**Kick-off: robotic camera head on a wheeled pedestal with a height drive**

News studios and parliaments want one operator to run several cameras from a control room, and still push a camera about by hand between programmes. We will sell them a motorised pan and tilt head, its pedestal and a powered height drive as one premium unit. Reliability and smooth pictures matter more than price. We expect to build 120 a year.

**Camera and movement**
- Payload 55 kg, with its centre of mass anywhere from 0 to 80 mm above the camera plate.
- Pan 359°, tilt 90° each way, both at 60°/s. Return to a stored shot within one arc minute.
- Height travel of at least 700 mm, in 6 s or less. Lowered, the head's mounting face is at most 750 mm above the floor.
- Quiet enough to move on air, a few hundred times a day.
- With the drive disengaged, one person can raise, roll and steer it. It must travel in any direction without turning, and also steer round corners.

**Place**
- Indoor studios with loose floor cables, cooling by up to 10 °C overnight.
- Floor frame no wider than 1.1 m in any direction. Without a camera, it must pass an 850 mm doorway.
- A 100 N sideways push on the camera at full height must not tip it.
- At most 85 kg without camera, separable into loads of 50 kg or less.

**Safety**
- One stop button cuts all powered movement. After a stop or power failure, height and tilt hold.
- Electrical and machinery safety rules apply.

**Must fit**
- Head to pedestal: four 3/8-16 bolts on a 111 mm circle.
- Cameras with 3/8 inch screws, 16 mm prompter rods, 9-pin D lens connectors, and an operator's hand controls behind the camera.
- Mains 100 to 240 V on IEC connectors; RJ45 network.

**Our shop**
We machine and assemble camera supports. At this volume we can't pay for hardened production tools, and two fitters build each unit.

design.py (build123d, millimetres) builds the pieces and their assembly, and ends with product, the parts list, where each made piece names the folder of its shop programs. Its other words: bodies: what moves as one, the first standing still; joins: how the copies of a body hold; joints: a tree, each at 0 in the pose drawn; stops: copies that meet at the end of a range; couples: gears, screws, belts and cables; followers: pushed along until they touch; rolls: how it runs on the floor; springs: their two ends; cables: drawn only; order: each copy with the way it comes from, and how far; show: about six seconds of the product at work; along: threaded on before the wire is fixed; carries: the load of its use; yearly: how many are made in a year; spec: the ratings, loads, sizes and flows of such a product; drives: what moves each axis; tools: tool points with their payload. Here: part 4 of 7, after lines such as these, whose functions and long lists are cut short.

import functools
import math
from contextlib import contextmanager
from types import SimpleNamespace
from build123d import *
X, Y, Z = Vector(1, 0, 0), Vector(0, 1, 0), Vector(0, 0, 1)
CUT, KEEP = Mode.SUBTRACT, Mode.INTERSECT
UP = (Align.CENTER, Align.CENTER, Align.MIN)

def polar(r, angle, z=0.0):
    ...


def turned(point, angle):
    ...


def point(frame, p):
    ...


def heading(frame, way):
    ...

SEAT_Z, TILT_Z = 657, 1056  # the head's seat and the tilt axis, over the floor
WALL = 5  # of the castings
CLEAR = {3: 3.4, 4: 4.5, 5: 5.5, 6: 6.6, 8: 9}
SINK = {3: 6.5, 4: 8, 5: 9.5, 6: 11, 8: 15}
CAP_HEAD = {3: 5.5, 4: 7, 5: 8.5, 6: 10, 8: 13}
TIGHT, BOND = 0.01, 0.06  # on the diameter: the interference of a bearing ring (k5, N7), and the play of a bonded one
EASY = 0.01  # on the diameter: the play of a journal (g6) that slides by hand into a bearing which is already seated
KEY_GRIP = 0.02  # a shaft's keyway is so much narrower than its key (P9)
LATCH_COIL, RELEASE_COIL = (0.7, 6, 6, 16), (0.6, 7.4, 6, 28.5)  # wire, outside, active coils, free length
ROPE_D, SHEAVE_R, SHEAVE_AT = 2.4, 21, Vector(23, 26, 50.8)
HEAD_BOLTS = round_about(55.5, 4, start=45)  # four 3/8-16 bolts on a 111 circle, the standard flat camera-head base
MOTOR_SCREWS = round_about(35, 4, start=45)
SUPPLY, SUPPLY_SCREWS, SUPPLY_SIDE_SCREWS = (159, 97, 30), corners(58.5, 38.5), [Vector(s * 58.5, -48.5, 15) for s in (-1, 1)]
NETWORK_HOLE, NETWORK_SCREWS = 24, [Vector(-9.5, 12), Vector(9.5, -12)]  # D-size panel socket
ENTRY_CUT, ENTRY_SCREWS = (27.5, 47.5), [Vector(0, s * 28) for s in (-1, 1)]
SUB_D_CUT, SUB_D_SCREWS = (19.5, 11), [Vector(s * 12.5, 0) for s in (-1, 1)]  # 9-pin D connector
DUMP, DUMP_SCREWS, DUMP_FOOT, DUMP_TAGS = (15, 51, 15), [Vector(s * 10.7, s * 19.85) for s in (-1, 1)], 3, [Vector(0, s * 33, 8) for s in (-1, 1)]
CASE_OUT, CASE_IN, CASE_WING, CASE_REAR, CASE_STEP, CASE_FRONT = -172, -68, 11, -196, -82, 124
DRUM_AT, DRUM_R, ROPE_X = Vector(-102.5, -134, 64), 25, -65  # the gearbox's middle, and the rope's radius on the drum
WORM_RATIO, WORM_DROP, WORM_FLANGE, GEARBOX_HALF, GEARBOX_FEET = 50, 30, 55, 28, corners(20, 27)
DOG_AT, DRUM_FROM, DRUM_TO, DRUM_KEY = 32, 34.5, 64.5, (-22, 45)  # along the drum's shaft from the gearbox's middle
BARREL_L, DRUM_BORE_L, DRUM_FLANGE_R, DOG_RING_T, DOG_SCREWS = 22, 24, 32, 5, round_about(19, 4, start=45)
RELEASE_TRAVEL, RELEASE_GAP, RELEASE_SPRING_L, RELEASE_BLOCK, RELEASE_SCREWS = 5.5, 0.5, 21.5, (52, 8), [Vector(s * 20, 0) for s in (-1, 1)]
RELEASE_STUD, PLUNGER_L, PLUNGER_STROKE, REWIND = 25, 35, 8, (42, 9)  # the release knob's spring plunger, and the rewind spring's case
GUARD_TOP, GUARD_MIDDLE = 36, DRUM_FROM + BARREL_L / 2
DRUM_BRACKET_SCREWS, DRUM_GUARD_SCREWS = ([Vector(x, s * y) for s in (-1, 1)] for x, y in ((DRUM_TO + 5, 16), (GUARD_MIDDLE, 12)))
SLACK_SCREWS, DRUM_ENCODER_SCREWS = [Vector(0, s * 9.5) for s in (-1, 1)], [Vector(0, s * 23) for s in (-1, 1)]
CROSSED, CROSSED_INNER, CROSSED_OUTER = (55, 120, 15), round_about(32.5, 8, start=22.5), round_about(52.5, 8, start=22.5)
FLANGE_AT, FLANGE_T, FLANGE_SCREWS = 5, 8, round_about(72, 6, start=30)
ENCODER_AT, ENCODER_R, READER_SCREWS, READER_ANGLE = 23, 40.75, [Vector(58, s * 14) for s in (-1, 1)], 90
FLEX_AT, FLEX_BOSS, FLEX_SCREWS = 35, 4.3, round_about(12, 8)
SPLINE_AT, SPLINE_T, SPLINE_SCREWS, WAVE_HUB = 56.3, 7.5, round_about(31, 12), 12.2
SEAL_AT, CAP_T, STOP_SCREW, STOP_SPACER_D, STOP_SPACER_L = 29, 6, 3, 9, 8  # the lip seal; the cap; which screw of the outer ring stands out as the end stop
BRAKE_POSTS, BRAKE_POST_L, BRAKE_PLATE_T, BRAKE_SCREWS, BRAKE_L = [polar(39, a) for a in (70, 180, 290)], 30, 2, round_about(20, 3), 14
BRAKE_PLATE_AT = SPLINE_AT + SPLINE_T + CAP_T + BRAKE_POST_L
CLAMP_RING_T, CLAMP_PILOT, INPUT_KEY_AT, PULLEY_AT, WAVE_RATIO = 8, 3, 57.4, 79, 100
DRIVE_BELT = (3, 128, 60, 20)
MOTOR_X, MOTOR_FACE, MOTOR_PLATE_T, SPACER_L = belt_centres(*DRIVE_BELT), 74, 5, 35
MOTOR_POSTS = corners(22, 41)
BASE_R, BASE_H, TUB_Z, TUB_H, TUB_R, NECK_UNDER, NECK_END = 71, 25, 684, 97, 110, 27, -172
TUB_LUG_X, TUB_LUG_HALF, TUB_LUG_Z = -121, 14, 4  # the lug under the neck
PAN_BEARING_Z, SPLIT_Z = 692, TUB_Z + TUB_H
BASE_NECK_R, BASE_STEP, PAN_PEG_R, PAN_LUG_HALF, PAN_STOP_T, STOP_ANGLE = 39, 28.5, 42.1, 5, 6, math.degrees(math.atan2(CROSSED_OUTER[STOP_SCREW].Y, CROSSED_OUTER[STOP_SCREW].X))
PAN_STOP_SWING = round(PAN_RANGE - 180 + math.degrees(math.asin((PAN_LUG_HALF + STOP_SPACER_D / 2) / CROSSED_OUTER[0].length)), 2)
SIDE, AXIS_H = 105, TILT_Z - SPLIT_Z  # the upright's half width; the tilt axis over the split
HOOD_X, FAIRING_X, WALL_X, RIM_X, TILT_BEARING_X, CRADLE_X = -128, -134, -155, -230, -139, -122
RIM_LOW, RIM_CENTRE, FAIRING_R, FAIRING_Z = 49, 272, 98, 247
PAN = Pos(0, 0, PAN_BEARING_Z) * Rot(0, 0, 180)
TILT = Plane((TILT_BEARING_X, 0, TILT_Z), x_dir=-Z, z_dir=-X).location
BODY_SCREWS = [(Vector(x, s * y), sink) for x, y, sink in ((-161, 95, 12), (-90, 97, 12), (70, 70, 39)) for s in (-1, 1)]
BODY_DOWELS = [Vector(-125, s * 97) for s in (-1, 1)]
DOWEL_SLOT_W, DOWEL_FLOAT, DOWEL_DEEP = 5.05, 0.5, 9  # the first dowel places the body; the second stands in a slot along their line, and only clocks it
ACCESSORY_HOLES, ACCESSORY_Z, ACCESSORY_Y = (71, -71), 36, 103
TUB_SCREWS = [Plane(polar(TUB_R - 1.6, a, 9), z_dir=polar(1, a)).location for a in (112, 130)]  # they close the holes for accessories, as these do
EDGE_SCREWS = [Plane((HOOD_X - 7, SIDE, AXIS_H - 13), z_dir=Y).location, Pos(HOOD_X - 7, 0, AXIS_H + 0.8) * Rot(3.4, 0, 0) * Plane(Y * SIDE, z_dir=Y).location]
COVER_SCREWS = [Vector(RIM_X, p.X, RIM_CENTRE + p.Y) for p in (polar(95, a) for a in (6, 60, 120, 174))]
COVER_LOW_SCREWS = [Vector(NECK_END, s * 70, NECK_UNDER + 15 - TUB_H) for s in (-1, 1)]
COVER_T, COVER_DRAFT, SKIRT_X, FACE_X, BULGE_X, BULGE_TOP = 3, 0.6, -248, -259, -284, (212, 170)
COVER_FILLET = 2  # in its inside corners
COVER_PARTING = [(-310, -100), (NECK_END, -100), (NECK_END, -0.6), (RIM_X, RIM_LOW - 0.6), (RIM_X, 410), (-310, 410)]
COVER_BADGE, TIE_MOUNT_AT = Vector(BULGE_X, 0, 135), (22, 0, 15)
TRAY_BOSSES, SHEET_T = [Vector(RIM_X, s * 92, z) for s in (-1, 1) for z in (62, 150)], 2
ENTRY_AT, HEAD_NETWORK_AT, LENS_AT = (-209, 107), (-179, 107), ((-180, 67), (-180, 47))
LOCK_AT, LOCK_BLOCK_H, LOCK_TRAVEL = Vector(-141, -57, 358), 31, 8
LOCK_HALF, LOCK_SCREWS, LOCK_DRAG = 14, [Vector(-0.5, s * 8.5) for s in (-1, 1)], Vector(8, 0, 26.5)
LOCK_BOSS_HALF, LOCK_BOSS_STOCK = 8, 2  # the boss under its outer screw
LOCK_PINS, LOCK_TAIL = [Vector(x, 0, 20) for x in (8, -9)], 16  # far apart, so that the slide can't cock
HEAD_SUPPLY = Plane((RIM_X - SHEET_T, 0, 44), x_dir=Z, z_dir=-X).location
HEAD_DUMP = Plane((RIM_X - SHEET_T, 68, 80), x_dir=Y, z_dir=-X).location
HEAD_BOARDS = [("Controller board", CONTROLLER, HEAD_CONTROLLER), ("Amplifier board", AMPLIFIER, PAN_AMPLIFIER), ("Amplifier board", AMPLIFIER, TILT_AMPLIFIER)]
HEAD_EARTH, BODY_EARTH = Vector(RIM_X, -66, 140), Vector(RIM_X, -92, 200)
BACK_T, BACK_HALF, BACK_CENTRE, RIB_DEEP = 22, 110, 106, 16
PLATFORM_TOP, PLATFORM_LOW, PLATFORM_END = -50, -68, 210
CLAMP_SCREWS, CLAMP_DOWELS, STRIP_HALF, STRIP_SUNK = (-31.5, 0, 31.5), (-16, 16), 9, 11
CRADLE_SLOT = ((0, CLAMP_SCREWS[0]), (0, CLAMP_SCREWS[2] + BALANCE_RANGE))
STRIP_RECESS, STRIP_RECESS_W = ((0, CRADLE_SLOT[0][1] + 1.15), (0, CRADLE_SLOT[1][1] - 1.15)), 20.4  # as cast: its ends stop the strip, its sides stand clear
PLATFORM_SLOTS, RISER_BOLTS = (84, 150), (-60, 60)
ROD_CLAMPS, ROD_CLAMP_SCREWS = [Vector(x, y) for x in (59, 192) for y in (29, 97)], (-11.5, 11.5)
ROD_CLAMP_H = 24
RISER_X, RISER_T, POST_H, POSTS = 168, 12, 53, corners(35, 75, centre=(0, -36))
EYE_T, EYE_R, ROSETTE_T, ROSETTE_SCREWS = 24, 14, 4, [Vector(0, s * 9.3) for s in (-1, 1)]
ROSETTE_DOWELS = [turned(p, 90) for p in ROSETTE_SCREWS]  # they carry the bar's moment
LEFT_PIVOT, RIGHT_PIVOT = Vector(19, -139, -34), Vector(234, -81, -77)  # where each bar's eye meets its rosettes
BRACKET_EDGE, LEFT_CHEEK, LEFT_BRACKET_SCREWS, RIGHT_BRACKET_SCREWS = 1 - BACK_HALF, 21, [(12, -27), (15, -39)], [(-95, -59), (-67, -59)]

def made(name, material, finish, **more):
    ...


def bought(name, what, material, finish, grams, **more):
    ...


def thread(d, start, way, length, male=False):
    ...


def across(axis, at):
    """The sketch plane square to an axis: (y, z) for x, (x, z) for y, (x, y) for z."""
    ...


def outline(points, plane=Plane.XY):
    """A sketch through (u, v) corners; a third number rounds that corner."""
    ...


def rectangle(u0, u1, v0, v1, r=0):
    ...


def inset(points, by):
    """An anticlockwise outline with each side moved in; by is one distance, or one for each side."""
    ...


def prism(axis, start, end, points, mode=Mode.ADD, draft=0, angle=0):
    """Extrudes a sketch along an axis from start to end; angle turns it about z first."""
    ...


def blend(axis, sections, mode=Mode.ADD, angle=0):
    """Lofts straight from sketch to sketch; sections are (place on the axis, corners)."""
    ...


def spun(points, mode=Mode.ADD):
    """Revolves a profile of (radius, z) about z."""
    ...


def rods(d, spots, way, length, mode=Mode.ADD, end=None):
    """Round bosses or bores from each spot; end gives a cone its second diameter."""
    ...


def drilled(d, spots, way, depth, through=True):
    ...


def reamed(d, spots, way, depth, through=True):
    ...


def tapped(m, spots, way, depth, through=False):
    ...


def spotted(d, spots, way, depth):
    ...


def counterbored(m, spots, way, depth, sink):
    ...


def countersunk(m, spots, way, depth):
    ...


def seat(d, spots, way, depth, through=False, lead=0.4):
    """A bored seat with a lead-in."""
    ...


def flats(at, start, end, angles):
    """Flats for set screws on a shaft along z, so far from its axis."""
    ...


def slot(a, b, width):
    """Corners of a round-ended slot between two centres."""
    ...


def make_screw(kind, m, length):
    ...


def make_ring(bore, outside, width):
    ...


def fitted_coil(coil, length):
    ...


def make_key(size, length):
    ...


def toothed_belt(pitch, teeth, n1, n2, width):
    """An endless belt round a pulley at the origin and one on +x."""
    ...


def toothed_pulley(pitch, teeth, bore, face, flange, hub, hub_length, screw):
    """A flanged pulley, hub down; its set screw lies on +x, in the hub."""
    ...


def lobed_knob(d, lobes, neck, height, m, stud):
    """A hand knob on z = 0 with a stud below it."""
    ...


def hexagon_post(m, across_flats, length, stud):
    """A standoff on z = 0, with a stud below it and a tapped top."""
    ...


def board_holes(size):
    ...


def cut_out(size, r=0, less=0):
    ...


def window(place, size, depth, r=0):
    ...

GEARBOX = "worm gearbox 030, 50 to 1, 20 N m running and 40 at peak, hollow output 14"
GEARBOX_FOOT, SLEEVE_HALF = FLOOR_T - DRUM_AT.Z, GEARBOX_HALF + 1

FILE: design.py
@bought("Worm wheel", GEARBOX, "bronze", "bronze", 260)
def make_worm_wheel():
    with BuildPart() as wheel:
        rods(25, [(-SLEEVE_HALF, 0, 0)], X, 2 * SLEEVE_HALF)
        rods(46, [(-8, 0, 0)], X, 16)
        rods(14, [(-SLEEVE_HALF, 0, 0)], X, 2 * SLEEVE_HALF, CUT)
        prism("x", -SLEEVE_HALF, SLEEVE_HALF, rectangle(-2.5, 2.5, 0, 9.3), CUT)
    return wheel.part


@bought("Worm", GEARBOX, "steel", "steel", 60)
def make_worm():
    with BuildPart() as worm:
        rods(12, [(0, -25.95, -WORM_DROP)], Y, WORM_FLANGE + 21.9)
        rods(13.6, [(0, y, -WORM_DROP) for y in (-4, -0.7, 2.6)], Y, 1.4)
        rods(8, [(0, WORM_FLANGE - 26, -WORM_DROP)], Y, 24, CUT)
        prism("y", WORM_FLANGE - 26, WORM_FLANGE - 4.05, rectangle(3.5, 4.5, -2.5 - WORM_DROP, 2.5 - WORM_DROP))
    return worm.part


@made("Drum shaft", "steel C45", "blackened steel")
def make_drum_shaft():
    """Keyed to the worm wheel. The drum is free on its thick end, where the clutch pin slides in a slot"""
    low, end = -SLEEVE_HALF, DRUM_FROM + DRUM_BORE_L - 0.3
    with BuildPart() as shaft:
        spun([(0, low), (6.5, low), (6.99, low + 0.5), (6.99, SLEEVE_HALF), (7.975, SLEEVE_HALF), (7.975, end - 0.5), (7.5, end), (0, end)])
        prism("x", 4, 8, slot((0, DRUM_KEY[0] + 2.5), (0, DRUM_KEY[0] + DRUM_KEY[1] - 2.5), 5 - KEY_GRIP), CUT)
        prism("y", -9, 9, slot((0, DOG_AT + 0.05), (0, DOG_AT + RELEASE_TRAVEL - 0.05), 5.1), CUT)
        reamed(8, [(0, 0, end)], -Z, 32, False)
        rods(7.8, [(0, 0, end - 32)], -Z, 2.3, CUT, end=0)
        drilled(5.2, [(0, 0, low)], Z, end - 32 - low)
    return shaft.part


@bought("Drum key", "parallel key DIN 6885 5 x 5 x 45", "steel", "steel", 9)
def make_drum_key():
    return make_key(5, DRUM_KEY[1])


RELEASE_LIFT = RELEASE_BLOCK[1] + RELEASE_TRAVEL + RELEASE_GAP  # the knob's neck over the lid


@made("Release rod", "stainless steel 303", "steel")
def make_release_rod():
    """The knob's plunger pushes it, and it pushes the clutch pin out of the dog ring"""
    tip = CASE_OUT - DRUM_AT.X - RELEASE_LIFT + RELEASE_STUD + PLUNGER_STROKE + RELEASE_GAP
    with BuildPart() as rod:
        spun([(0, tip), (2.5, tip), (2.5, DOG_AT - 4.5), (3.96, DOG_AT - 4.5), (3.96, DOG_AT + 5), (0, DOG_AT + 5)])
        reamed(5, [(0, 4, DOG_AT)], -Y, 8)
    return rod.part


@made("Release spring", "spring steel", "steel")
def make_release_spring():
    """5 N keep the clutch pin in, and 9 N bring it back"""
    return fitted_coil(RELEASE_COIL, RELEASE_SPRING_L)


@made("Dog ring", "structural steel S355", "zinc steel")
def make_dog_ring():
    """The drum's inner flange. The clutch pin lies in one of its two slots"""
    with BuildPart() as ring:
        add(make_ring(16.4, 2 * DRUM_FLANGE_R, DOG_RING_T))
        for a in (0, 90):
            prism("z", 0, DOG_RING_T, rectangle(-13.4, 13.4, -2.65, 2.65, 0.5), CUT, angle=a)
        countersunk(4, DOG_SCREWS, Z, DOG_RING_T)
    return ring.part


@made("Rope drum", "aluminium 6061-T6", "hard anodised")
def make_rope_drum():
    """One layer of rope, at a fleet angle under 1 degree. Its stub carries the rewind spring and turns the encoder, so the height stays known with the clutch out"""
    r, long, journal = DRUM_R - ROPE_D / 2, DRUM_TO - DRUM_FROM, (20 + TIGHT) / 2
    end = long + REWIND[1] + 21
    with BuildPart() as drum:
        spun([(0, DRUM_BORE_L), (8, DRUM_BORE_L), (8, 7), (8.5, 6.5), (13.6, 6.5), (13.6, 0), (r, 0), (r, BARREL_L), (DRUM_FLANGE_R, BARREL_L), (DRUM_FLANGE_R, long - 1), (11.5, long - 1), (11.5, long),
              (journal, long), (journal, long + 6.5), (9.5, long + 7), (2.99, long + 7), (2.99, end - 0.5), (2.5, end), (0, end)])
        flats(2.5, long + 8, end, [0])
        tapped(4, DOG_SCREWS, Z, 9)
        drilled(2.6, [(DRUM_R + 0.3, 0, long - 1)], -Z, long - 1 - BARREL_L)  # takes the rope's end, which a set screw in the rim grips
        tapped(4, [(DRUM_FLANGE_R, 0, (BARREL_L + long - 1) / 2)], -X, 5.5)
    return drum.part


@made("Drum guard", "acetal (POM)", "black plastic")
def make_drum_guard():
    """It lies 1 over the rope, so that slack turns can't cross, jump or reach a lead"""
    half = BARREL_L / 2 - 0.5
    with BuildPart() as guard:
        prism("x", -half, half, [(-19, GEARBOX_FOOT), (19, GEARBOX_FOOT), (33, -14, 12), (33, 0), (19, 0), (19, GUARD_TOP), (-16, GUARD_TOP, 4), (-33, 14, 12), (-33, -14, 12)])
        rods(2 * DRUM_R + ROPE_D + 2, [(-half, 0, 0)], X, 2 * half, CUT)
        tapped(5, [(0, p.Y, GEARBOX_FOOT) for p in DRUM_GUARD_SCREWS], Z, 11)
        tapped(3, [p + Z * GUARD_TOP for p in SLACK_SCREWS], -Z, 7.5)
    return guard.part

@bought("Slack rope switch", "limit switch with a 20 mm roller lever, NO, 24 V", "PA6", "black plastic", 12)
def make_slack_rope_switch():
    """The taut rope presses its roller in, and so holds it closed: a slack rope or a broken lead opens the circuit."""
    roller = DRUM_R - ROPE_D / 2 - 2.5
    with BuildPart() as switch:
        prism("z", 0, 10, rectangle(-10, 10, -14, 14, 1))
        prism("z", 4.5, 5.5, rectangle(-8, 8, 14, roller))
        rods(5, [(-10, roller, 5)], X, 20)
        rods(3.2, SLACK_SCREWS, Z, 10, CUT)
    return switch.part


@made("Drum bracket", "aluminium 6061-T6", "aluminium")
def make_drum_bracket():
    with BuildPart() as bracket:
        prism("x", 0, 10, [(-24, GEARBOX_FOOT), (24, GEARBOX_FOOT), (30, 24, 20), (-30, 24, 20)])
        seat(32 - TIGHT, [(0, 0, 0)], X, 7)
        seat(27, [(7, 0, 0)], X, 3, True)
        tapped(5, [(5, p.Y, GEARBOX_FOOT) for p in DRUM_BRACKET_SCREWS], Z, 11)
        tapped(3, [(10, p.Y, 0) for p in DRUM_ENCODER_SCREWS], -X, 10, True)
    return bracket.part


REWIND_SPRING = "power spring cassette 42 x 9, 0.2 to 0.3 N m over 12 turns, bore 6 with flat"


@bought("Rewind spring", REWIND_SPRING, "steel", "zinc steel", 45)
def make_rewind_spring():
    """Wound 5 turns with the column down, it pulls the rope in with 10 N, and so keeps it taut while the clutch is out"""
    with BuildPart() as case:
        Cylinder(REWIND[0] / 2, REWIND[1], align=UP)
        prism("z", 0, REWIND[1], slot(*(tuple(p)[:2] for p in DRUM_ENCODER_SCREWS), 9))
        Hole(5.05)
        rods(CLEAR[3], DRUM_ENCODER_SCREWS, Z, REWIND[1], CUT)
    return case.part


@bought("Rewind spring arbor", REWIND_SPRING, "steel", "steel", 3)
def make_rewind_spring_arbor():
    with BuildPart() as arbor:
        add(make_ring(6.02, 10, REWIND[1] - 0.5))
        prism("z", 0, REWIND[1] - 0.5, rectangle(2.52, 4, -2, 2))
    return arbor.part


DRUM_ENCODER = "multiturn absolute encoder 36, 12 + 13 bit, 5 V, blind hollow shaft 6, with spring plate"


@bought("Drum encoder", DRUM_ENCODER, "aluminium", "black paint", 75)
def make_drum_encoder():
    with BuildPart() as case:
        Cylinder(18, 27, align=UP)
        prism("z", 0, 1, slot(*(tuple(p)[:2] for p in DRUM_ENCODER_SCREWS), 9))
        rods(10.1, [(0, 0, 0)], Z, 13, CUT)
        rods(CLEAR[3], DRUM_ENCODER_SCREWS, Z, 1, CUT)
    return case.part


@bought("Drum encoder hub", DRUM_ENCODER, "stainless steel", "steel", 5)
def make_drum_encoder_hub():
    return make_ring(6, 10, 12.95)


@bought("Release post", "hexagon standoff M4 x 40, male-female", "steel", "zinc steel", 14, threads=[thread(4, (0, 0, 0), -Z, 6, True), thread(4, (0, 0, 40), -Z, 12)])
def make_release_post():
    return hexagon_post(4, 8, 40, 6)


@made("Release block", "aluminium 6061-T6", "black anodised")
def make_release_block():
    """Its screws go through the lid into two posts on the gearbox, which take the knob's thrust."""
    side, thick = RELEASE_BLOCK
    with BuildPart() as block:
        prism("z", 0, thick, cut_out((side, side), 3))
        tapped(10, [Z * thick], -Z, thick, True)
        countersunk(4, [p + Z * thick for p in RELEASE_SCREWS], -Z, thick)
        drilled(4.5, [(0, -side / 2, thick / 2)], Y, side / 2 - 15)
        tapped(4, [(0, -15, thick / 2)], Y, 11, True)
    return block.part


@bought("Release knob", "fluted knob 55, tapped M10 x 10", "PA6", "black plastic", 44, threads=[thread(10, (0, 0, 0), Z, PLUNGER_L - RELEASE_STUD)])
def make_release_knob():
    """It stands still while the drum turns. Screwed home, it frees the drum of a column that is filled to balance, which is then moved by hand."""
    return lobed_knob(55, 8, 30, 20, 10, RELEASE_STUD - PLUNGER_L)


RELEASE_PLUNGER = "long-stroke spring plunger M10 x 35, pin 4, stroke 8, steel, 15 to 30 N"


@bought("Release plunger", RELEASE_PLUNGER, "steel", "blackened steel", 12, threads=[thread(10, (0, 0, -RELEASE_STUD), Z, PLUNGER_L, True)])
def make_release_plunger():
    """The knob's stud. It pushes with 25 N at the most, too little to slide the clutch pin while the rope pulls more than 40 N:
    so the drum stays in gear until the gas is let down to balance"""
    with BuildPart() as body:
        rods(10, [(0, 0, -RELEASE_STUD)], Z, PLUNGER_L)
        rods(4.05, [(0, 0, -RELEASE_STUD)], Z, 2 * PLUNGER_STROKE + 0.05, CUT)
    return body.part


@bought("Release plunger pin", RELEASE_PLUNGER, "hardened steel", "hardened steel", 2)
def make_release_plunger_pin():
    tip = -RELEASE_STUD - PLUNGER_STROKE
    with BuildPart() as pin:
        spun([(0, tip), (2, tip, 1), (2, tip + 2 * PLUNGER_STROKE), (0, tip + 2 * PLUNGER_STROKE)])
    return pin.part


@bought("Rope stop", "swaged aluminium sleeve 8 x 22 for 2.4 mm wire rope", "aluminium", "steel", 3)
def make_rope_stop():
    return make_ring(ROPE_D, 8, 22)


@bought("Lift rope anchor", "swage stud M6 for 2.4 mm wire rope, with spanner flats", "stainless steel", "steel", 14, threads=[thread(6, (0, 0, -5), Z, 16, True)])
def make_lift_rope_anchor():
    """Screwed right through the hub plate, and locked by a nut."""
    with BuildPart() as anchor:
        spun([(0, -38), (2.5, -38), (2.5, -26), (4.5, -24), (4.5, -5), (3, -5), (3, 11), (0, 11)])
        flats(3.5, -16, -8, (0, 180))
    return anchor.part


# ---------------------------------------------------------------- the joint that pan and tilt share
CROSSED_NAME = "bolted crossed roller bearing 55 x 120 x 15, static 29.5 kN"
REDUCER = "strain wave reducer, cup component set 20, 100 to 1, 40 N m"
ENCODER = "absolute angle encoder 18 bit, 5 V, ring 81.5 x 40 x 4 with read head"


@bought("Crossed roller outer ring", CROSSED_NAME, "bearing steel", "steel", 631)
def make_crossed_roller_outer_ring():
    r, b = CROSSED[1] / 2, CROSSED[2]
    with BuildPart() as ring:
        spun([(42.75, 0), (r - 0.7, 0), (r, 0.7), (r, b - 0.7), (r - 0.7, b), (42.75, b), (42.75, b / 2 + 4.2), (46.95, b / 2), (42.75, b / 2 - 4.2)])
        counterbored(5, CROSSED_OUTER, Z, b, 5.4)
    return ring.part


@bought("Crossed roller inner ring", CROSSED_NAME, "bearing steel", "steel", 369, threads=[thread(5, p, Z, CROSSED[2]) for p in CROSSED_INNER])
def make_crossed_roller_inner_ring():
    r, b = CROSSED[0] / 2, CROSSED[2]
    with BuildPart() as ring:
        spun([(r + 0.7, 0), (42.25, 0), (42.25, b / 2 - 4.2), (42.7, b / 2 - 4.2), (46.9, b / 2), (42.7, b / 2 + 4.2), (42.25, b / 2 + 4.2), (42.25, b), (r + 0.7, b), (r, b - 0.7), (r, 0.7)])
        rods(5, CROSSED_INNER, Z, b, CUT)
    return ring.part


@made("Joint housing", "aluminium 6061-T6", "aluminium")
def make_joint_housing():
    r, top = CROSSED[1] / 2 + 0.01, FLANGE_AT + FLANGE_T
    with BuildPart() as housing:
        spun([(r + 0.5, FLANGE_AT), (77.5, FLANGE_AT), (78, FLANGE_AT + 0.5), (78, top), (66, top), (66, ENCODER_AT), (48.5, ENCODER_AT), (48.5, 42), (40, 50.5), (40, 60),
              (35.5, 60), (35.01, 59.5), (35.01, SPLINE_AT), (26.5, SPLINE_AT), (26.5, SEAL_AT + 6), (26, SEAL_AT + 5), (26, SEAL_AT), (22, SEAL_AT), (22, SEAL_AT - 1), (43.5, SEAL_AT - 1), (43.5, CROSSED[2]), (r, CROSSED[2]), (r, FLANGE_AT + 0.5)])
        prism("x", 38, 67, rectangle(-22, 22, ENCODER_AT, ENCODER_AT + 12, 4.2), CUT, angle=READER_ANGLE)
        drilled(CLEAR[5], [p + Z * top for p in FLANGE_SCREWS], -Z, FLANGE_T)
        tapped(5, [p + Z * CROSSED[2] for p in CROSSED_OUTER], Z, ENCODER_AT - CROSSED[2], True)
        tapped(3, [p + Z * SPLINE_AT for p in SPLINE_SCREWS], -Z, 8.5)
        tapped(3, [turned(p, READER_ANGLE) + Z * ENCODER_AT for p in READER_SCREWS], -Z, ENCODER_AT - CROSSED[2], True)
    return housing.part


@made("Joint spindle", "steel C45", "blackened steel")
def make_joint_spindle():
    """Its pilot goes through the flexspline into the clamp, and centres both."""
    r, b, tip = CROSSED[0] / 2 - 0.01, CROSSED[2], FLEX_AT + FLEX_BOSS + CLAMP_PILOT - 0.1
    with BuildPart() as spindle:
        spun([(0, b + 4), (22, b + 4), (22, b - 5), (r - 0.5, b - 5), (r, b - 4.5), (r, b), (39, b), (39, ENCODER_AT), (20 - BOND / 2, ENCODER_AT), (20 - BOND / 2, FLEX_AT - 1.7), (19.4, FLEX_AT - 0.7),
              (16, FLEX_AT - 0.7), (16, FLEX_AT), (7.985, FLEX_AT), (7.985, tip - 0.4), (7.6, tip), (6.5, tip), (6.5, tip - 1), (0, tip - 1)])
        counterbored(5, [p + Z * ENCODER_AT for p in CROSSED_INNER[::2]], -Z, ENCODER_AT - b, 5.2)
        tapped(5, [p + Z * FLEX_AT for p in FLEX_SCREWS], -Z, 10)
    return spindle.part


@bought("Joint seal", "shaft seal 40 x 52 x 5, NBR", "rubber NBR", "black rubber", 6)
def make_joint_seal():
    """Keeps the reducer's grease from the encoder; the cap's sealed bearing shuts the other end."""
    with BuildPart() as seal:
        spun([(20.6, 0), (26, 0), (26, 5), (24.5, 5), (24.5, 1.2), (21.6, 1.2), (21.4, 4), (20.4, 4), (19.9, 3)])
    return seal.part


@bought("Encoder ring", ENCODER, "steel", "blackened steel", 124)
def make_encoder_ring():
    return make_ring(40, 2 * ENCODER_R, 4)


@bought("Encoder reader", ENCODER, "zinc", "zinc", 32)
def make_encoder_reader():
    with BuildPart() as reader:
        prism("z", 0, 10, rectangle(ENCODER_R + 0.2, ENCODER_R + 25.2, -17.5, 17.5, 1.5))
        counterbored(3, [p + Z * 10 for p in READER_SCREWS], -Z, 10, 3.2)
    return reader.part


@bought("Circular spline", REDUCER, "cast iron", "grey steel", 130)
def make_circular_spline():
    with BuildPart() as ring:
        spun([(25.45, 0), (34.3, 0), (35, 0.7), (35, SPLINE_T), (25.45, SPLINE_T)])  # the fine teeth are drawn as smooth faces
        rods(3.5, SPLINE_SCREWS, Z, SPLINE_T, CUT)
    return ring.part


@bought("Flexspline", REDUCER, "alloy steel", "bright steel", 56)
def make_flexspline():
    low = FLEX_AT - SPLINE_AT
    with BuildPart() as cup:
        spun([(8, low), (16, low), (16, low + 0.3), (22.8, low + 0.3), (24.9, low + 2.4), (24.9, -0.6), (25.2, 0), (25.2, SPLINE_T), (24.3, SPLINE_T),
              (24.3, low + 2.7), (22.5, low + 0.9), (16, low + 0.9), (16, low + FLEX_BOSS), (8, low + FLEX_BOSS)])
        rods(CLEAR[5], [p + Z * low for p in FLEX_SCREWS], Z, FLEX_BOSS, CUT)
    return cup.part


@bought("Wave generator", REDUCER, "bearing steel", "bright steel", 84)
def make_wave_generator():
    with BuildPart() as plug:
        spun([(4.5, 0), (24.15, 0), (24.15, 7.2), (22.2, 7.2), (22.2, 4), (19.4, 4), (19.4, 7.2), (10.45, 7.2), (10.45, WAVE_HUB), (4.5, WAVE_HUB)])
        prism("z", 0, WAVE_HUB, rectangle(0, 5.9, -1.5, 1.5), CUT)
    return plug.part


@made("Flexspline clamp", "steel C45", "blackened steel")
def make_flexspline_clamp():
    """One bore takes the spindle's pilot and the input shaft's bearing, which so runs true within 0.01."""
    bore = 8 - TIGHT / 2
    with BuildPart() as ring:
        spun([(bore, 0.4), (8.4, 0), (15.5, 0), (16, 0.5), (16, CLAMP_RING_T), (8.4, CLAMP_RING_T), (bore, CLAMP_RING_T - 0.4)])
        drilled(5.3, [p + Z * CLAMP_RING_T for p in FLEX_SCREWS], -Z, CLAMP_RING_T)
    return ring.part


@made("Input shaft", "steel C45", "bright steel")
def make_input_shaft():
    low, hub, top = FLEX_AT + FLEX_BOSS + CLAMP_PILOT, SPLINE_AT + WAVE_HUB - 0.1, BRAKE_PLATE_AT + 10
    r = (8 + TIGHT) / 2  # the seat of the cap's bearing
    tip = (8 - EASY) / 2  # it slides into the pilot bearing, a 688 in the flexspline's clamp
    with BuildPart() as shaft:
        spun([(0, low), (3.6, low), (tip, low + 0.4), (tip, low + 5), (5.2, low + 5), (5.2, low + 7), (6, low + 8), (6, SPLINE_AT),
              (4.495, SPLINE_AT), (4.495, hub - 0.4), (r, hub), (r, PULLEY_AT - 2), (3.99, PULLEY_AT - 1), (3.99, top - 0.5), (3.5, top), (0, top)])
        prism("x", 2.7, 7, slot((0, INPUT_KEY_AT + 1.5), (0, INPUT_KEY_AT + 8.5), 3 - KEY_GRIP), CUT)
        flats(3.5, PULLEY_AT, top, [0])
    return shaft.part


@bought("Input key", "parallel key DIN 6885 3 x 3 x 10", "steel", "steel", 0.7)
def make_input_key():
    return make_key(3, 10)


@made("Joint cap", "aluminium 6061-T6", "aluminium")
def make_joint_cap():
    """Its skirt centres it on the circular spline."""
    low = WAVE_HUB - SPLINE_T
    with BuildPart() as cap:
        spun([(25.6, 0), (35.01, 0), (35.01, -2.5), (35.5, -3), (43.5, -3), (43.5, CAP_T), (17, CAP_T), (15, CAP_T + 2), (15, low + 9), (9, low + 9), (9, low + 7), (11 - TIGHT / 2, low + 7),
              (11 - TIGHT / 2, low + 0.4), (11.4, low), (12.5, low), (14, 1), (25.6, 1)])
        drilled(CLEAR[3], [p + Z * CAP_T for p in SPLINE_SCREWS], -Z, CAP_T)
        tapped(4, [p + Z * CAP_T for p in BRAKE_POSTS], -Z, CAP_T + 3, True)
    return cap.part


@bought("Stop spacer", "steel spacer 5.3 x 9 x 8", "steel", "zinc steel", 2.6)
def make_stop_spacer():
    return make_ring(5.3, STOP_SPACER_D, STOP_SPACER_L)


TILT_BRAKE = "spring-applied power-off brake 48 x 14, 0.62 N m, 24 V 7 W, bore 8 with flat"


@bought("Tilt brake", TILT_BRAKE, "steel", "zinc steel", 130)
def make_tilt_brake():
    """On the reducer's input, so it holds 62 N m at the cradle, with the belt or without."""
    with BuildPart() as brake:
        add(make_ring(14.1, 48, BRAKE_L))
        counterbored(3, [p + Z * BRAKE_L for p in BRAKE_SCREWS], -Z, BRAKE_L, BRAKE_L - 8)
    return brake.part


@bought("Tilt brake hub", TILT_BRAKE, "steel", "steel", 7)
def make_tilt_brake_hub():
    with BuildPart() as hub:
        add(make_ring(8.02, 14, 8))
        prism("z", 0, 8, rectangle(3.52, 5, -3, 3))
    return hub.part


@made("Brake plate", "steel DC01", "zinc steel")
def make_brake_plate():
    """Carries the tilt brake over the pulley"""
    with BuildPart() as plate:
        Cylinder(26, BRAKE_PLATE_T, align=UP)
        for p in BRAKE_POSTS:
            prism("z", 0, BRAKE_PLATE_T, slot((0, 0), tuple(p * 0.92)[:2], 18))
        Hole(8)
        rods(CLEAR[4], BRAKE_POSTS, Z, BRAKE_PLATE_T, CUT)
        tapped(3, [p + Z * BRAKE_PLATE_T for p in BRAKE_SCREWS], -Z, BRAKE_PLATE_T, True)
    return plate.part


@bought("Brake post", "hexagon standoff M4 x 30, male-female", "steel", "zinc steel", 9, threads=[thread(4, (0, 0, 0), -Z, 8, True), thread(4, (0, 0, BRAKE_POST_L), -Z, 12)])
def make_brake_post():
    return hexagon_post(4, 7, BRAKE_POST_L, 8)


@bought("Reducer pulley", "timing pulley HTD 3M, 60 teeth, 9 mm belt, bore 8", "aluminium", "aluminium", 100, threads=[thread(4, (4, 0, 3.75), X, 12.5)])
def make_reducer_pulley():
    return toothed_pulley(3, DRIVE_BELT[2], 8, 10.3, 1.2, 33, 7.5, 4)


@bought("Motor pulley", "timing pulley HTD 3M, 20 teeth, 9 mm belt, bore 8", "aluminium", "aluminium", 9, threads=[thread(3, (4, 0, 3.75), X, 4)])
def make_motor_pulley():
    return toothed_pulley(3, DRIVE_BELT[3], 8, 10.3, 1.2, 16, 7.5, 3)


@bought("Drive belt", "timing belt HTD 3M, 9 wide, endless, 384 long", "rubber", "black rubber", 8, flexible=True)
def make_drive_belt():
    return toothed_belt(*DRIVE_BELT, 9)


@made("Motor plate", "aluminium 6061-T6", "aluminium")
def make_motor_plate():
    with BuildPart() as plate:
        prism("z", 0, MOTOR_PLATE_T, rectangle(-33, 33, -50, 50, 6))
        Hole(15.2)
        rods(CLEAR[4], MOTOR_SCREWS, Z, MOTOR_PLATE_T, CUT)
        for p in MOTOR_POSTS:  # it slides to tension the belt
            prism("z", 0, MOTOR_PLATE_T, slot((p.X - 2, p.Y), (p.X + 2, p.Y), CLEAR[5]), CUT)
    return plate.part


@bought("Motor spacer", "hexagon standoff M5 x 35, male-female", "aluminium", "aluminium", 8, threads=[thread(5, (0, 0, 0), -Z, 10, True), thread(5, (0, 0, SPACER_L), -Z, 12)])
def make_motor_spacer():
    return hexagon_post(5, 10, SPACER_L, 10)


# ---------------------------------------------------------------- head: base, pan housing, body and cover
@made("Head base", "aluminium 6061-T6", "black anodised")
def make_head_base():
    """Flat base with four 3/8-16 holes on a 111 circle and the groove for a quick clamp."""
    top, r = PAN_BEARING_Z - SEAT_Z, CROSSED[0] / 2 - 0.01
    with BuildPart() as base:
        spun([(22, 0), (BASE_R - 1, 0), (BASE_R, 1), (BASE_R, 6), (65, 6), (65, 12), (BASE_R, 12), (BASE_R, BASE_H - 1), (BASE_R - 1, BASE_H), (47.5, BASE_H), (47.5, BASE_STEP),
              (BASE_NECK_R, BASE_STEP), (BASE_NECK_R, top), (r, top), (r, top + 4.5), (r - 0.5, top + 5), (0, top + 5), (0, top), (22, top)])
        tapped(9.525, HEAD_BOLTS, Z, 16)
        counterbored(5, CROSSED_INNER, Z, top, top - 18)
        reamed(6, [polar(-PAN_PEG_R, STOP_ANGLE, BASE_STEP)], -Z, 9, False)
    return base.part


@made("Pan stop ring", "structural steel S355", "zinc steel")
def make_pan_stop_ring():
    """The stop spacer meets its lug, and carries it on until its notch meets a peg in the base: so the head turns 359 degrees and no more"""
    notch = [turned((-r, s * 3), -s * PAN_STOP_SWING) for s in (-1, 1) for r in (36, 45.5)[::-s]]
    with BuildPart() as ring:
        add(make_ring(2 * BASE_NECK_R + 0.5, 95.8, PAN_STOP_T))
        prism("z", 0, PAN_STOP_T, [(44, -PAN_LUG_HALF), (57, -PAN_LUG_HALF, 1), (57, PAN_LUG_HALF, 1), (44, PAN_LUG_HALF)])
        prism("z", 0, PAN_STOP_T, [*notch[:2], X * -45.7, *notch[2:]], CUT)
    return ring.part


def neck_plan(wall):
    return [(-8, wall - 109.6), (-8, 109.6 - wall), (WALL_X, SIDE - wall), (NECK_END + wall * 1.2 - 3 * (not wall), SIDE - wall), (NECK_END + wall * 1.2 - 3 * (not wall), wall - SIDE), (WALL_X, wall - SIDE)]


@functools.cache
def tub_skin():
    with BuildPart() as skin:
        rods(2 * TUB_R, [(0, 0, TUB_H)], -Z, TUB_H, end=2 * TUB_R - 3.6)
        prism("z", TUB_H, NECK_UNDER, neck_plan(0), draft=1.05)
        prism("z", NECK_UNDER + 1, TUB_LUG_Z, rectangle(TUB_LUG_X, -100, -TUB_LUG_HALF, TUB_LUG_HALF, 5), draft=2)
    return skin.part


def motor_posts(frame):
    return [point(frame, p + Vector(MOTOR_X, 0, MOTOR_FACE - SPACER_L)) for p in MOTOR_POSTS]


@made("Pan housing", "aluminium A356", "black paint")
def make_pan_housing():
    pan, ledge = Pos(0, 0, -TUB_Z) * PAN, PAN_BEARING_Z + FLANGE_AT - TUB_Z
    with BuildPart() as room:
        rods(2 * (TUB_R - WALL), [(0, 0, TUB_H)], -Z, TUB_H - WALL, end=2 * (TUB_R - WALL) - 2.4)
        prism("z", TUB_H, NECK_UNDER + WALL, neck_plan(WALL), draft=0.7)
        rods(160, [(0, 0, 0)], Z, ledge, CUT)
        for p, sink in BODY_SCREWS:
            rods(17, [p], Z, TUB_H, CUT)
        rods(15, [p + Z * TUB_H for p in BODY_DOWELS], -Z, 16, CUT)
        rods(15, motor_posts(pan), -Z, 18, CUT, end=17)
        rods(13, [p + Z * TUB_H for p in COVER_LOW_SCREWS], X, 15, CUT)
        rods(18, [(ACCESSORY_HOLES[1], TUB_R, ACCESSORY_Z)], -Y, 24, CUT)
    with BuildPart() as tub:
        add(tub_skin())
        prism("z", ACCESSORY_Z - 11, ACCESSORY_Z + 11, [(30, 60), (85, 60), (85, ACCESSORY_Y, 5), (30, ACCESSORY_Y)])
        add(room.part, mode=CUT)
        prism("z", NECK_UNDER + WALL + 1, TUB_LUG_Z + WALL, rectangle(TUB_LUG_X + WALL, -95, WALL - TUB_LUG_HALF, TUB_LUG_HALF - WALL, 3), CUT, draft=2)  # the lug is cored out
        prism("x", NECK_END, NECK_END - 5, rectangle(-TUB_R, TUB_R, 0, TUB_H), CUT)
        seat(CROSSED[1], [(0, 0, ledge)], -Z, ledge, True)
        tapped(5, [point(pan, p + Z * FLANGE_AT) for p in FLANGE_SCREWS], -Z, ledge, True)
        tapped(5, motor_posts(pan), -Z, 11.5)
        for p, sink in BODY_SCREWS:
            under = NECK_UNDER * (sink < NECK_UNDER)
            spotted(SINK[6], [p + Z * under], Z, sink)
            drilled(CLEAR[6], [p + Z * TUB_H], -Z, TUB_H - under - sink)
        reamed(5, [p + Z * TUB_H for p in BODY_DOWELS], -Z, DOWEL_DEEP, False)
        tapped(4, [p + Z * TUB_H for p in COVER_LOW_SCREWS], X, 10)
        for x, y in zip(ACCESSORY_HOLES, (ACCESSORY_Y, 107)):  # for a monitor bracket
            spotted(12, [(x, y, ACCESSORY_Z)], -Y, 5)
            tapped(6, [(x, y, ACCESSORY_Z)], -Y, 15)
        for place in TUB_SCREWS:
            tapped(3, [place.position], heading(place, -Z), WALL, True)
    return tub.part


def arch(half, centre, low):
    return [(-half, low), (half, low), (half, centre + half, half), (-half, centre + half, half)]


def body_solid(wall):
    """The L-shaped body, or with a wall the room in it. It parts at y = 0 and falls away to both sides."""
    side = [(-240, -9), (-6, -9), (-6, 21), (-31, 42), (-113, 44.5), (WALL_X + 0.5, 81.5), (WALL_X + 0.5, 232), (HOOD_X + 0.5, 242), (HOOD_X + 0.5, 400), (-240, 400)]
    drafts = ((0, [0] + [-0.5] * 7 + [0, 0]), (88, [0] + [1.2] * 7 + [0, 0]), (111, [0, 2, 12, 12, 11, 7, 2, 1.6, 0, 0]))
    walls = [0] + [wall] * 7 + [0, 0]
    stations = sorted({s * y: inset(side, [a + b for a, b in zip(by, walls)]) for y, by in drafts for s in (-1, 1)}.items())
    with BuildPart() as envelope:
        hood = outline(arch(SIDE - wall, RIM_CENTRE + 4.4, -9), across("x", HOOD_X + 8))
        extrude(hood, 120, dir=Vector(-110, 0, -4.4).normalized())
        prism("z", -9, 96, [(0, wall - TUB_R + 0.2), (0, TUB_R - 0.2 - wall), (WALL_X, SIDE - wall), (WALL_X, wall - SIDE)])
    with BuildPart() as lid:
        spun([(0, -9), (TUB_R - wall, -9), (TUB_R - wall, 19 - wall / 2), (TUB_R - 21 - wall, 33 - wall / 2), (0, 33 - wall / 2)])
        prism("x", -TUB_R, TUB_R, [(-111, -9), (111, -9), (111, 30 - wall), (0, 32.2 - wall), (-111, 30 - wall)], KEEP)
    with BuildPart() as fairing:
        rods(2 * (FAIRING_R - wall), [(-170, 0, FAIRING_Z)], X, 40)
        prism("z", 100, 400, [(-170, -100), (FAIRING_X - 1.9 - wall, -100), (FAIRING_X - wall, 0), (FAIRING_X - 1.9 - wall, 100), (-170, 100)], KEEP)
    with BuildPart() as solid:
        blend("y", stations)
        add(envelope.part, mode=KEEP)
        add(lid.part)
        add(fairing.part)
    return solid.part


BODY_TRIM = [(NECK_END, 0), (120, 0), (120, 400), (RIM_X, 400), (RIM_X, RIM_LOW)]


def lock_boss():
    """As cast. Milled level with the lock's seat, it gives the outer screw a square face, under the block."""
    x = LOCK_AT.X + LOCK_SCREWS[0].X
    prism("y", LOCK_AT.Y, LOCK_AT.Y - LOCK_HALF, rectangle(x - LOCK_BOSS_HALF, x + LOCK_BOSS_HALF, LOCK_AT.Z - 10, LOCK_AT.Z + LOCK_BOSS_STOCK), draft=1.5)


@functools.cache
def body_skin():
    with BuildPart() as skin:
        add(body_solid(0))
        lock_boss()
        prism("y", -120, 120, BODY_TRIM, KEEP)
    return skin.part


def on_back(x, z):
    return Plane((x, -SIDE, z), x_dir=X, z_dir=-Y).location


@functools.cache
def body_room():
    tilt, ledge = Pos(0, 0, -SPLIT_Z) * TILT, TILT_BEARING_X - FLANGE_AT
    with BuildPart() as room:
        add(body_solid(WALL))
        rods(160, [(ledge, 0, AXIS_H)], X, 20, CUT)
        rods(12, motor_posts(tilt), X, 42, CUT, end=15)
        for p in (*COVER_SCREWS, *TRAY_BOSSES, BODY_EARTH):  # bosses, with webs to the wall
            rods(14, [p], X, 15, CUT)
            rods(10, [p + Vector(0, p.Y, max(p.Z - RIM_CENTRE, 0)).normalized() * 6], X, 15, CUT)
        rods(17, [p for p, sink in BODY_SCREWS], Z, 24, CUT)
        rods(15, BODY_DOWELS, Z, 14, CUT)
        prism("x", HOOD_X, LOCK_AT.X - 17, rectangle(-85, -38, LOCK_AT.Z - 12, 390), CUT)
    return room.part


def body_windows():
    for at, size in ((ENTRY_AT, ENTRY_CUT), (LENS_AT[0], SUB_D_CUT), (LENS_AT[1], SUB_D_CUT)):
        window(on_back(*at), size, WALL + 0.5, 2.6)


@made("Head body", "aluminium A356", "black paint")
def make_head_body():
    tilt, ledge = Pos(0, 0, -SPLIT_Z) * TILT, TILT_BEARING_X - FLANGE_AT
    with BuildPart() as body:
        add(body_skin())
        add(body_room(), mode=CUT)
        prism("z", LOCK_AT.Z, 400, rectangle(LOCK_AT.X - 13.2, -115, -100, LOCK_AT.Y + LOCK_HALF + 0.2, 5.2), CUT)
        body_windows()
        prism("z", 0, DOWEL_DEEP, slot(*(BODY_DOWELS[1] + Y * s * DOWEL_FLOAT for s in (-1, 1)), DOWEL_SLOT_W), CUT)
        seat(CROSSED[1], [(ledge, 0, AXIS_H)], X, HOOD_X + 1 - ledge, True)
        tapped(5, [point(tilt, p + Z * FLANGE_AT) for p in FLANGE_SCREWS if p.X < 1], X, 9.5)
        tapped(5, [point(tilt, p + Z * FLANGE_AT) for p in FLANGE_SCREWS if p.X > 1], X, 9.7, True)
        tapped(5, motor_posts(tilt), X, 11.5)
        tapped(4, [*COVER_SCREWS, *TRAY_BOSSES, BODY_EARTH], X, 9.5)
        tapped(6, [p for p, sink in BODY_SCREWS], Z, 14)
        reamed(5, BODY_DOWELS[:1], Z, DOWEL_DEEP, False)
        tapped(4, [LOCK_AT + p for p in LOCK_SCREWS], -Z, 12, True)
        drilled(NETWORK_HOLE, [on_back(*HEAD_NETWORK_AT).position], Y, WALL)
        for at, holes in ((ENTRY_AT, ENTRY_SCREWS), (HEAD_NETWORK_AT, NETWORK_SCREWS), (LENS_AT[0], SUB_D_SCREWS), (LENS_AT[1], SUB_D_SCREWS)):
            tapped(3, [point(on_back(*at), p) for p in holes], Y, WALL, True)
        for place in EDGE_SCREWS:
            tapped(3, [place.position], heading(place, -Z), WALL + 0.5, True)
    return body.part


def cover_solid(wall):
    """The cover's outside, or with a wall the room in it; it narrows by its draft toward -x."""
    t = wall * 0.45

    def lean(x):
        return wall + (RIM_X - x) * math.tan(math.radians(COVER_DRAFT))

    def section(x, half):
        return x, arch(half - lean(x), RIM_CENTRE, NECK_UNDER - TUB_H + lean(x))

    def bulge(x, half):
        out = (root - x) / (root - face)
        return x, rectangle(-half, half, low + out, (1 - out) * (BULGE_TOP[0] - wall) + out * (BULGE_TOP[1] - t))

    def lobe(sections):
        with BuildPart() as shape:
            blend("x", sections)
            prism("y", -120, 120, [(-235 + t, low - 2), (-300, low + 63 + t), (-300, low - 2)], CUT)
            if wall:
                fillet(shape.edges().filter_by_position(Axis.X, face, sections[0][0], inclusive=(True, False)), COVER_FILLET)
        return shape.part

    low, root, face = NECK_UNDER - TUB_H + lean(SKIRT_X) + 0.1, SKIRT_X + 1 + t, BULGE_X + wall
    with BuildPart() as solid:
        add(lobe([section(NECK_END + 5, SIDE), section(SKIRT_X + t, SIDE), section(FACE_X + wall, 72)]))
        add(lobe([bulge(root + wall, SIDE - 0.3 - wall), bulge(BULGE_X + SKIRT_X - FACE_X + t, SIDE - 0.6 - wall), bulge(face, 69 - t)]))
    return solid.part


@functools.cache
def cover_room():
    """What the mould's core forms: the room between walls and screw wells."""
    with BuildPart() as room:
        add(cover_solid(COVER_T))
        rods(13, COVER_SCREWS, -X, 30, CUT, end=13.8)
        rods(13, COVER_LOW_SCREWS, -X, 110, CUT, end=16)
        for p in COVER_SCREWS:  # webs to the wall
            rods(8, [p + Vector(0, p.Y, p.Z - RIM_CENTRE).normalized() * 6.5], -X, 30, CUT, end=8.8)
        rods(28, [COVER_BADGE], X, COVER_T + 1.5, CUT)
        prism("y", -120, 120, COVER_PARTING, KEEP)
    return room.part


def cover_vents():
    return [outline(slot((-228, y), (-190, y), 3), across("z", NECK_UNDER - TUB_H + 6)) for y in range(-48, 49, 12)]


@made("Head cover", "ABS V0", "black plastic")
def make_head_cover():
    """It shuts in the mains supply and its terminals, and so is flame-retardant."""
    wells = COVER_SCREWS + COVER_LOW_SCREWS
    with BuildPart() as cover:
        add(cover_solid(0))
        prism("y", -120, 120, COVER_PARTING, KEEP)
        add(cover_room(), mode=CUT)
        rods(22, [COVER_BADGE], X, 1.5, CUT)
        extrude(cover_vents(), 10, dir=-Z, mode=CUT)
        rods(CLEAR[4], wells, -X, COVER_T, CUT)
        rods(8, [p - X * COVER_T for p in wells], -X, 110, CUT, end=10.6)
    return cover.part


@bought("Tie mount", "self-adhesive cable tie mount 20 x 16", "PA6", "black plastic", 2)
def make_tie_mount():
    with BuildPart() as mount:
        prism("z", 0, 6, rectangle(-10, 10, -8, 8, 2))
        prism("y", -8, 8, rectangle(-4, 4, 1, 3.5), CUT)
    return mount.part


@made("Electronics tray", "steel DC01", "zinc steel")
def make_electronics_tray():
    face, half = RIM_X - SHEET_T, [(95, -38, 5), (95, 31, 3), (76, 31, 3), (76, 46, 3), (99, 54, 4), (99, 158, 5), (30, 158, 5), (30, 124, 5)]
    with BuildPart() as tray:
        prism("x", face, RIM_X, half + [(-y, z, r) for y, z, r in half[::-1]])
        rods(CLEAR[4], [*TRAY_BOSSES, HEAD_EARTH], -X, SHEET_T, CUT)
        rods(CLEAR[3], [point(HEAD_SUPPLY, p) for p in SUPPLY_SCREWS], X, SHEET_T, CUT)
        drilled(4.2, [point(place, p) for name, size, place in HEAD_BOARDS for p in board_holes(size)], X, SHEET_T)
        tapped(3, [point(HEAD_DUMP, p) for p in DUMP_SCREWS], X, SHEET_T, True)
    return tray.part


@made("Tilt lock block", "aluminium 6061-T6", "black anodised")
def make_tilt_lock_block():
    with BuildPart() as block:
        prism("z", 0, LOCK_BLOCK_H, [(-13, -LOCK_HALF, 2), (13, -LOCK_HALF, 2), (13, LOCK_HALF, 2), (-13, LOCK_HALF, 5)])
        prism("z", 0, LOCK_BLOCK_H, slot((-4.7, 0), (20, 0), 6.1), CUT)
        prism("z", LOCK_BLOCK_H - LOCK_TAIL - 0.3, LOCK_BLOCK_H, rectangle(-20, 0, -3.05, 3.05), CUT)
        counterbored(4, [p + Z * LOCK_BLOCK_H for p in LOCK_SCREWS], -Z, LOCK_BLOCK_H, 14)
        reamed(4, [p - Y * LOCK_HALF for p in LOCK_PINS], Y, 2 * LOCK_HALF)
        tapped(4, [LOCK_DRAG - Y * LOCK_HALF], Y, LOCK_HALF - 3, True)
    return block.part


@made("Tilt lock slide", "steel C45", "blackened steel")
def make_tilt_lock_slide():
    """Pushed toward the cradle, its blade stands in a groove and holds the cradle level; it is deep enough to reach the cradle at its lowest."""
    with BuildPart() as slide:
        prism("z", 0, 5.3, rectangle(-27, 10, -12, 12, 3))
        prism("z", 0.2 - LOCK_BLOCK_H, 0, [(-7.4, -3, 2.9), (16, -3), (18, -2), (18, 2), (16, 3), (-7.4, 3, 2.9)])
        prism("z", -LOCK_TAIL, 0, rectangle(-23, 0, -3, 3))
        for p in LOCK_PINS:
            prism("y", -3, 3, slot((p.X - LOCK_TRAVEL, p.Z - LOCK_BLOCK_H), (p.X, p.Z - LOCK_BLOCK_H), 4.1), CUT)
    return slide.part


@bought("Lock drag screw", "nylon-tipped set screw M4 x 10", "steel", "blackened steel", 1, threads=[thread(4, (0, 0, 0), -Z, 10, True)])
def make_lock_drag_screw():
    return make_screw("Set", 4, 10)


# ---------------------------------------------------------------- cradle, riser and pan bars
@made("Tilt hub", "aluminium 6061-T6", "black anodised")
def make_tilt_hub():
    face, r = TILT_BEARING_X - CRADLE_X, CROSSED[0] / 2 - 0.01
    with BuildSketch(Plane.XY.offset(-3)) as rebate:  # the stop screw runs in it, and meets its ends at 90 degrees up and down
        add(outline(rectangle(-CAP_HEAD[5] / 2, 70, -70, 70)))
        Circle(46, mode=CUT)
        fillet([v for v in rebate.vertices() if abs(v.Y) < 50], 4.1)
    with BuildPart() as hub:
        spun([(0, face), (58.5, face), (59, face + 0.5), (59, -3), (41.5, -3), (41.5, 0), (r, 0), (r, 4.5), (r - 0.5, 5), (0, 5)])
        extrude(Rot(0, 0, STOP_ANGLE) * rebate.sketch, 5.2, dir=-Z, mode=CUT)
        counterbored(5, [p + Z * face for p in CROSSED_INNER], Z, -face, 8)
        tapped(6, [(x, 0, face) for x in CLAMP_SCREWS], Z, 12)
        reamed(10, [(x, 0, face) for x in CLAMP_DOWELS], Z, 11, False)
    return hub.part

def cradle_pockets():
    """The fields between the back plate's rim, ribs, spine and ring."""
    with BuildSketch() as fields:
        add(outline(arch(BACK_HALF - 6, BACK_CENTRE, -16)))
        for y0, y1 in ((-64, -50), (-35, -31), (-14, 14), (31, 35), (60, 64)):
            add(outline(rectangle(y0, y1, -20, 154 if y1 == 14 else 220)), mode=CUT)
        with Locations((0, 118)):
            Circle(37, mode=CUT)
        fillet([v for v in fields.vertices() if v.Y > 170 and abs(abs(v.X) - 64) < 0.1], 4)
    with BuildSketch() as ring:
        with Locations((0, 118)):
            Circle(32)
            Rectangle(28, 80, mode=CUT)
        with Locations(*(Pos(0, 102) * Rot(0, 0, a) * Pos(25, 0) for a in (45, 135))):  # two braces run down to the spine
            Rectangle(50, 4, mode=CUT)
        fillet(ring.vertices(), 2)
    return [across("x", 0) * f for f in fields.faces() + ring.faces()]


CRADLE_SIDE = [(BACK_T, -35 - BACK_T * 33 / 42), (42, PLATFORM_LOW), (PLATFORM_END, PLATFORM_LOW), (PLATFORM_END, PLATFORM_TOP), (56, PLATFORM_TOP), (56, PLATFORM_TOP + 4.5), (BACK_T, -15)]


@functools.cache
def cradle_skin():
    with BuildPart() as skin:
        prism("x", BACK_T, 0, arch(BACK_HALF, BACK_CENTRE, -60), draft=1.1)
        for field in cradle_pockets():
            extrude(field if field.normal_at().X > 0 else -field, RIB_DEEP, taper=2, mode=CUT)
        prism("x", BACK_T, PLATFORM_END, rectangle(-BACK_HALF, BACK_HALF, -80, -10), draft=1.1)
    return skin.part


@made("Cradle", "aluminium A356", "black paint")
def make_cradle():
    with BuildPart() as cradle:
        add(cradle_skin())
        prism("y", -120, 120, [(0, -35), *CRADLE_SIDE[1:], (BACK_T, 230), (0, 230)], KEEP)
        for x0, x1 in ((94, 138), (162, 174)):
            prism("z", PLATFORM_LOW, PLATFORM_TOP - 7, rectangle(x0, x1, -98, 98, 4), CUT)
        prism("z", PLATFORM_LOW, PLATFORM_TOP - 7, rectangle(170, 196, -50, 14, 4), CUT)
        prism("y", -BACK_HALF, BRACKET_EDGE, rectangle(-9, 46, -80, -17, 6.2), CUT)
        prism("x", 0, 60, slot(*CRADLE_SLOT, 10.1), CUT)
        prism("x", STRIP_SUNK, 60, slot(*STRIP_RECESS, STRIP_RECESS_W), CUT)
        prism("x", 0, 8, slot((LOCK_AT.Y, 80), (LOCK_AT.Y, 210), 6.2), CUT)
        for x in PLATFORM_SLOTS:
            prism("z", PLATFORM_LOW, PLATFORM_TOP, slot((x, -80), (x, 80), 10), CUT)
        tapped(4, [p + Vector(x, 0, PLATFORM_LOW) for p in ROD_CLAMPS for x in ROD_CLAMP_SCREWS], Z, 10)
        tapped(5, [(x, BRACKET_EDGE, z) for x, z in LEFT_BRACKET_SCREWS], Y, 12)
        tapped(6, [(PLATFORM_END, y, z) for y, z in RIGHT_BRACKET_SCREWS], -X, 14)
    return cradle.part


@made("Clamp strip", "steel C45", "blackened steel")
def make_clamp_strip():
    with BuildPart() as strip:
        prism("z", 0, 5, slot((CLAMP_SCREWS[0], 0), (CLAMP_SCREWS[2], 0), 2 * STRIP_HALF))
        drilled(CLEAR[6], [(x, 0, 5) for x in CLAMP_SCREWS], -Z, 5)
    return strip.part


@made("Rod clamp", "aluminium 6061-T6", "black anodised")
def make_rod_clamp():
    """Takes a 16 mm prompter rod."""
    with BuildPart() as clamp:
        prism("y", -8, 8, [(-16.5, 0), (-16.5, -ROD_CLAMP_H, 2), (16.5, -ROD_CLAMP_H, 2), (16.5, 0)])
        drilled(16.2, [(0, -8, -10.5)], Y, 16)
        counterbored(4, [(x, 0, -ROD_CLAMP_H) for x in ROD_CLAMP_SCREWS], Z, ROD_CLAMP_H, 6)
        tapped(5, [(0, 0, -ROD_CLAMP_H)], Z, 6, True)
    return clamp.part


@made("Riser base", "aluminium 6061-T6", "black anodised")
def make_riser_base():
    with BuildPart() as base:
        prism("z", 0, RISER_T + 3, rectangle(-75, 75, -166, 100, 2))
        prism("z", RISER_T, RISER_T + 3, rectangle(-66, 66, -172, 101), CUT)
        prism("z", 0, RISER_T, rectangle(-10, 10, -140, -20, 6.5), CUT)
        for x0, x1 in ((-66, -46), (46, 66)):  # lighten it
            prism("z", 0, RISER_T - 4, rectangle(x0, x1, -156, 90, 6.5), CUT)
        tapped(8, [(PLATFORM_SLOTS[1] - RISER_X, y, 0) for y in RISER_BOLTS], Z, RISER_T, True)
        countersunk(6, POSTS, Z, RISER_T)
    return base.part


@made("Riser post", "aluminium 6061-T6", "black anodised")
def make_riser_post():
    with BuildPart() as post:
        spun([(0, 0), (11, 0), (11, 6), (6, POST_H / 2, 60), (11, POST_H - 6), (11, POST_H), (0, POST_H)])
        tapped(6, [(0, 0, 0)], Z, 14)
        tapped(6, [(0, 0, POST_H)], -Z, 14)
        drilled(4.5, [(0, -9, POST_H / 2)], Y, 18)
    return post.part


@made("Camera plate", "aluminium 6061-T6", "black anodised")
def make_camera_plate():
    with BuildPart() as plate:
        prism("z", 0, 6, rectangle(-50, 50, -189, 54, 4))
        for x, y0, y1 in ((0, -172, 36), (-33, -172, -132), (33, -172, -132), (-33, -88, 16), (33, -88, 16)):  # for 3/8 inch camera screws
            prism("z", 0, 6, slot((x, y0), (x, y1), 10), CUT)
        countersunk(6, [p + Z * 6 for p in POSTS], -Z, 6)
    return plate.part


@made("Left bar bracket", "aluminium 7075-T6", "black anodised")
def make_left_bar_bracket():
    """About the bar's pivot. Its foot lies on the cradle's rear edge; its cheek and knob stand inboard.
    So the clamp, and the bar once it is swung upright, clear the body through the whole tilt, with the cradle at its lowest too."""
    edge, face = BRACKET_EDGE - LEFT_PIVOT.Y, 2 * ROSETTE_T
    with BuildPart() as bracket:
        prism("x", -LEFT_PIVOT.X, LEFT_CHEEK, [(-EYE_R, -EYE_R, 13), (edge, -22), (edge, EYE_R), (-EYE_R, EYE_R, 13)])
        prism("z", -25, 20, rectangle(-30, face, -20, EYE_R + 0.5), CUT)
        drilled(8.1, [X * face], X, LEFT_CHEEK - face)
        tapped(3, [p + X * face for p in ROSETTE_SCREWS], X, 7.5)
        reamed(5, [Vector(face, 0, p.X) for p in ROSETTE_DOWELS], X, 7.5, False)
        counterbored(5, [(x - LEFT_PIVOT.X, EYE_R + 0.5, z - LEFT_PIVOT.Z) for x, z in LEFT_BRACKET_SCREWS], Y, edge - EYE_R - 0.5, 5.5)
    return bracket.part


@made("Right bar bracket", "aluminium 6061-T6", "black anodised")
def make_right_bar_bracket():
    face = -2 * ROSETTE_T
    thick = RIGHT_PIVOT.X + face - PLATFORM_END
    with BuildPart() as bracket:
        prism("x", face - thick, face, [(-15, -17, 13), (15, -17, 13), (25, 26, 3), (-25, 26, 3)])
        tapped(8, [X * face], -X, thick, True)
        tapped(3, [p + X * face for p in ROSETTE_SCREWS], -X, 7.5)
        reamed(5, [Vector(face, 0, p.X) for p in ROSETTE_DOWELS], -X, 7.5, False)
        counterbored(6, [(face, y - RIGHT_PIVOT.Y, z - RIGHT_PIVOT.Z) for y, z in RIGHT_BRACKET_SCREWS], -X, thick, 6.5)
    return bracket.part


@bought("Rosette", "serrated locking plate 27 x 8.2, 60 teeth, for two M3 screws and two 5 mm dowels", "sintered steel", "blackened steel", 14)
def make_rosette():
    """Its fine teeth are drawn as a smooth face"""
    with BuildPart() as plate:
        add(make_ring(8.2, 27, ROSETTE_T))
        countersunk(3, [p + Z * ROSETTE_T for p in ROSETTE_SCREWS], -Z, ROSETTE_T)
        drilled(5.02, ROSETTE_DOWELS, Z, ROSETTE_T)
    return plate.part
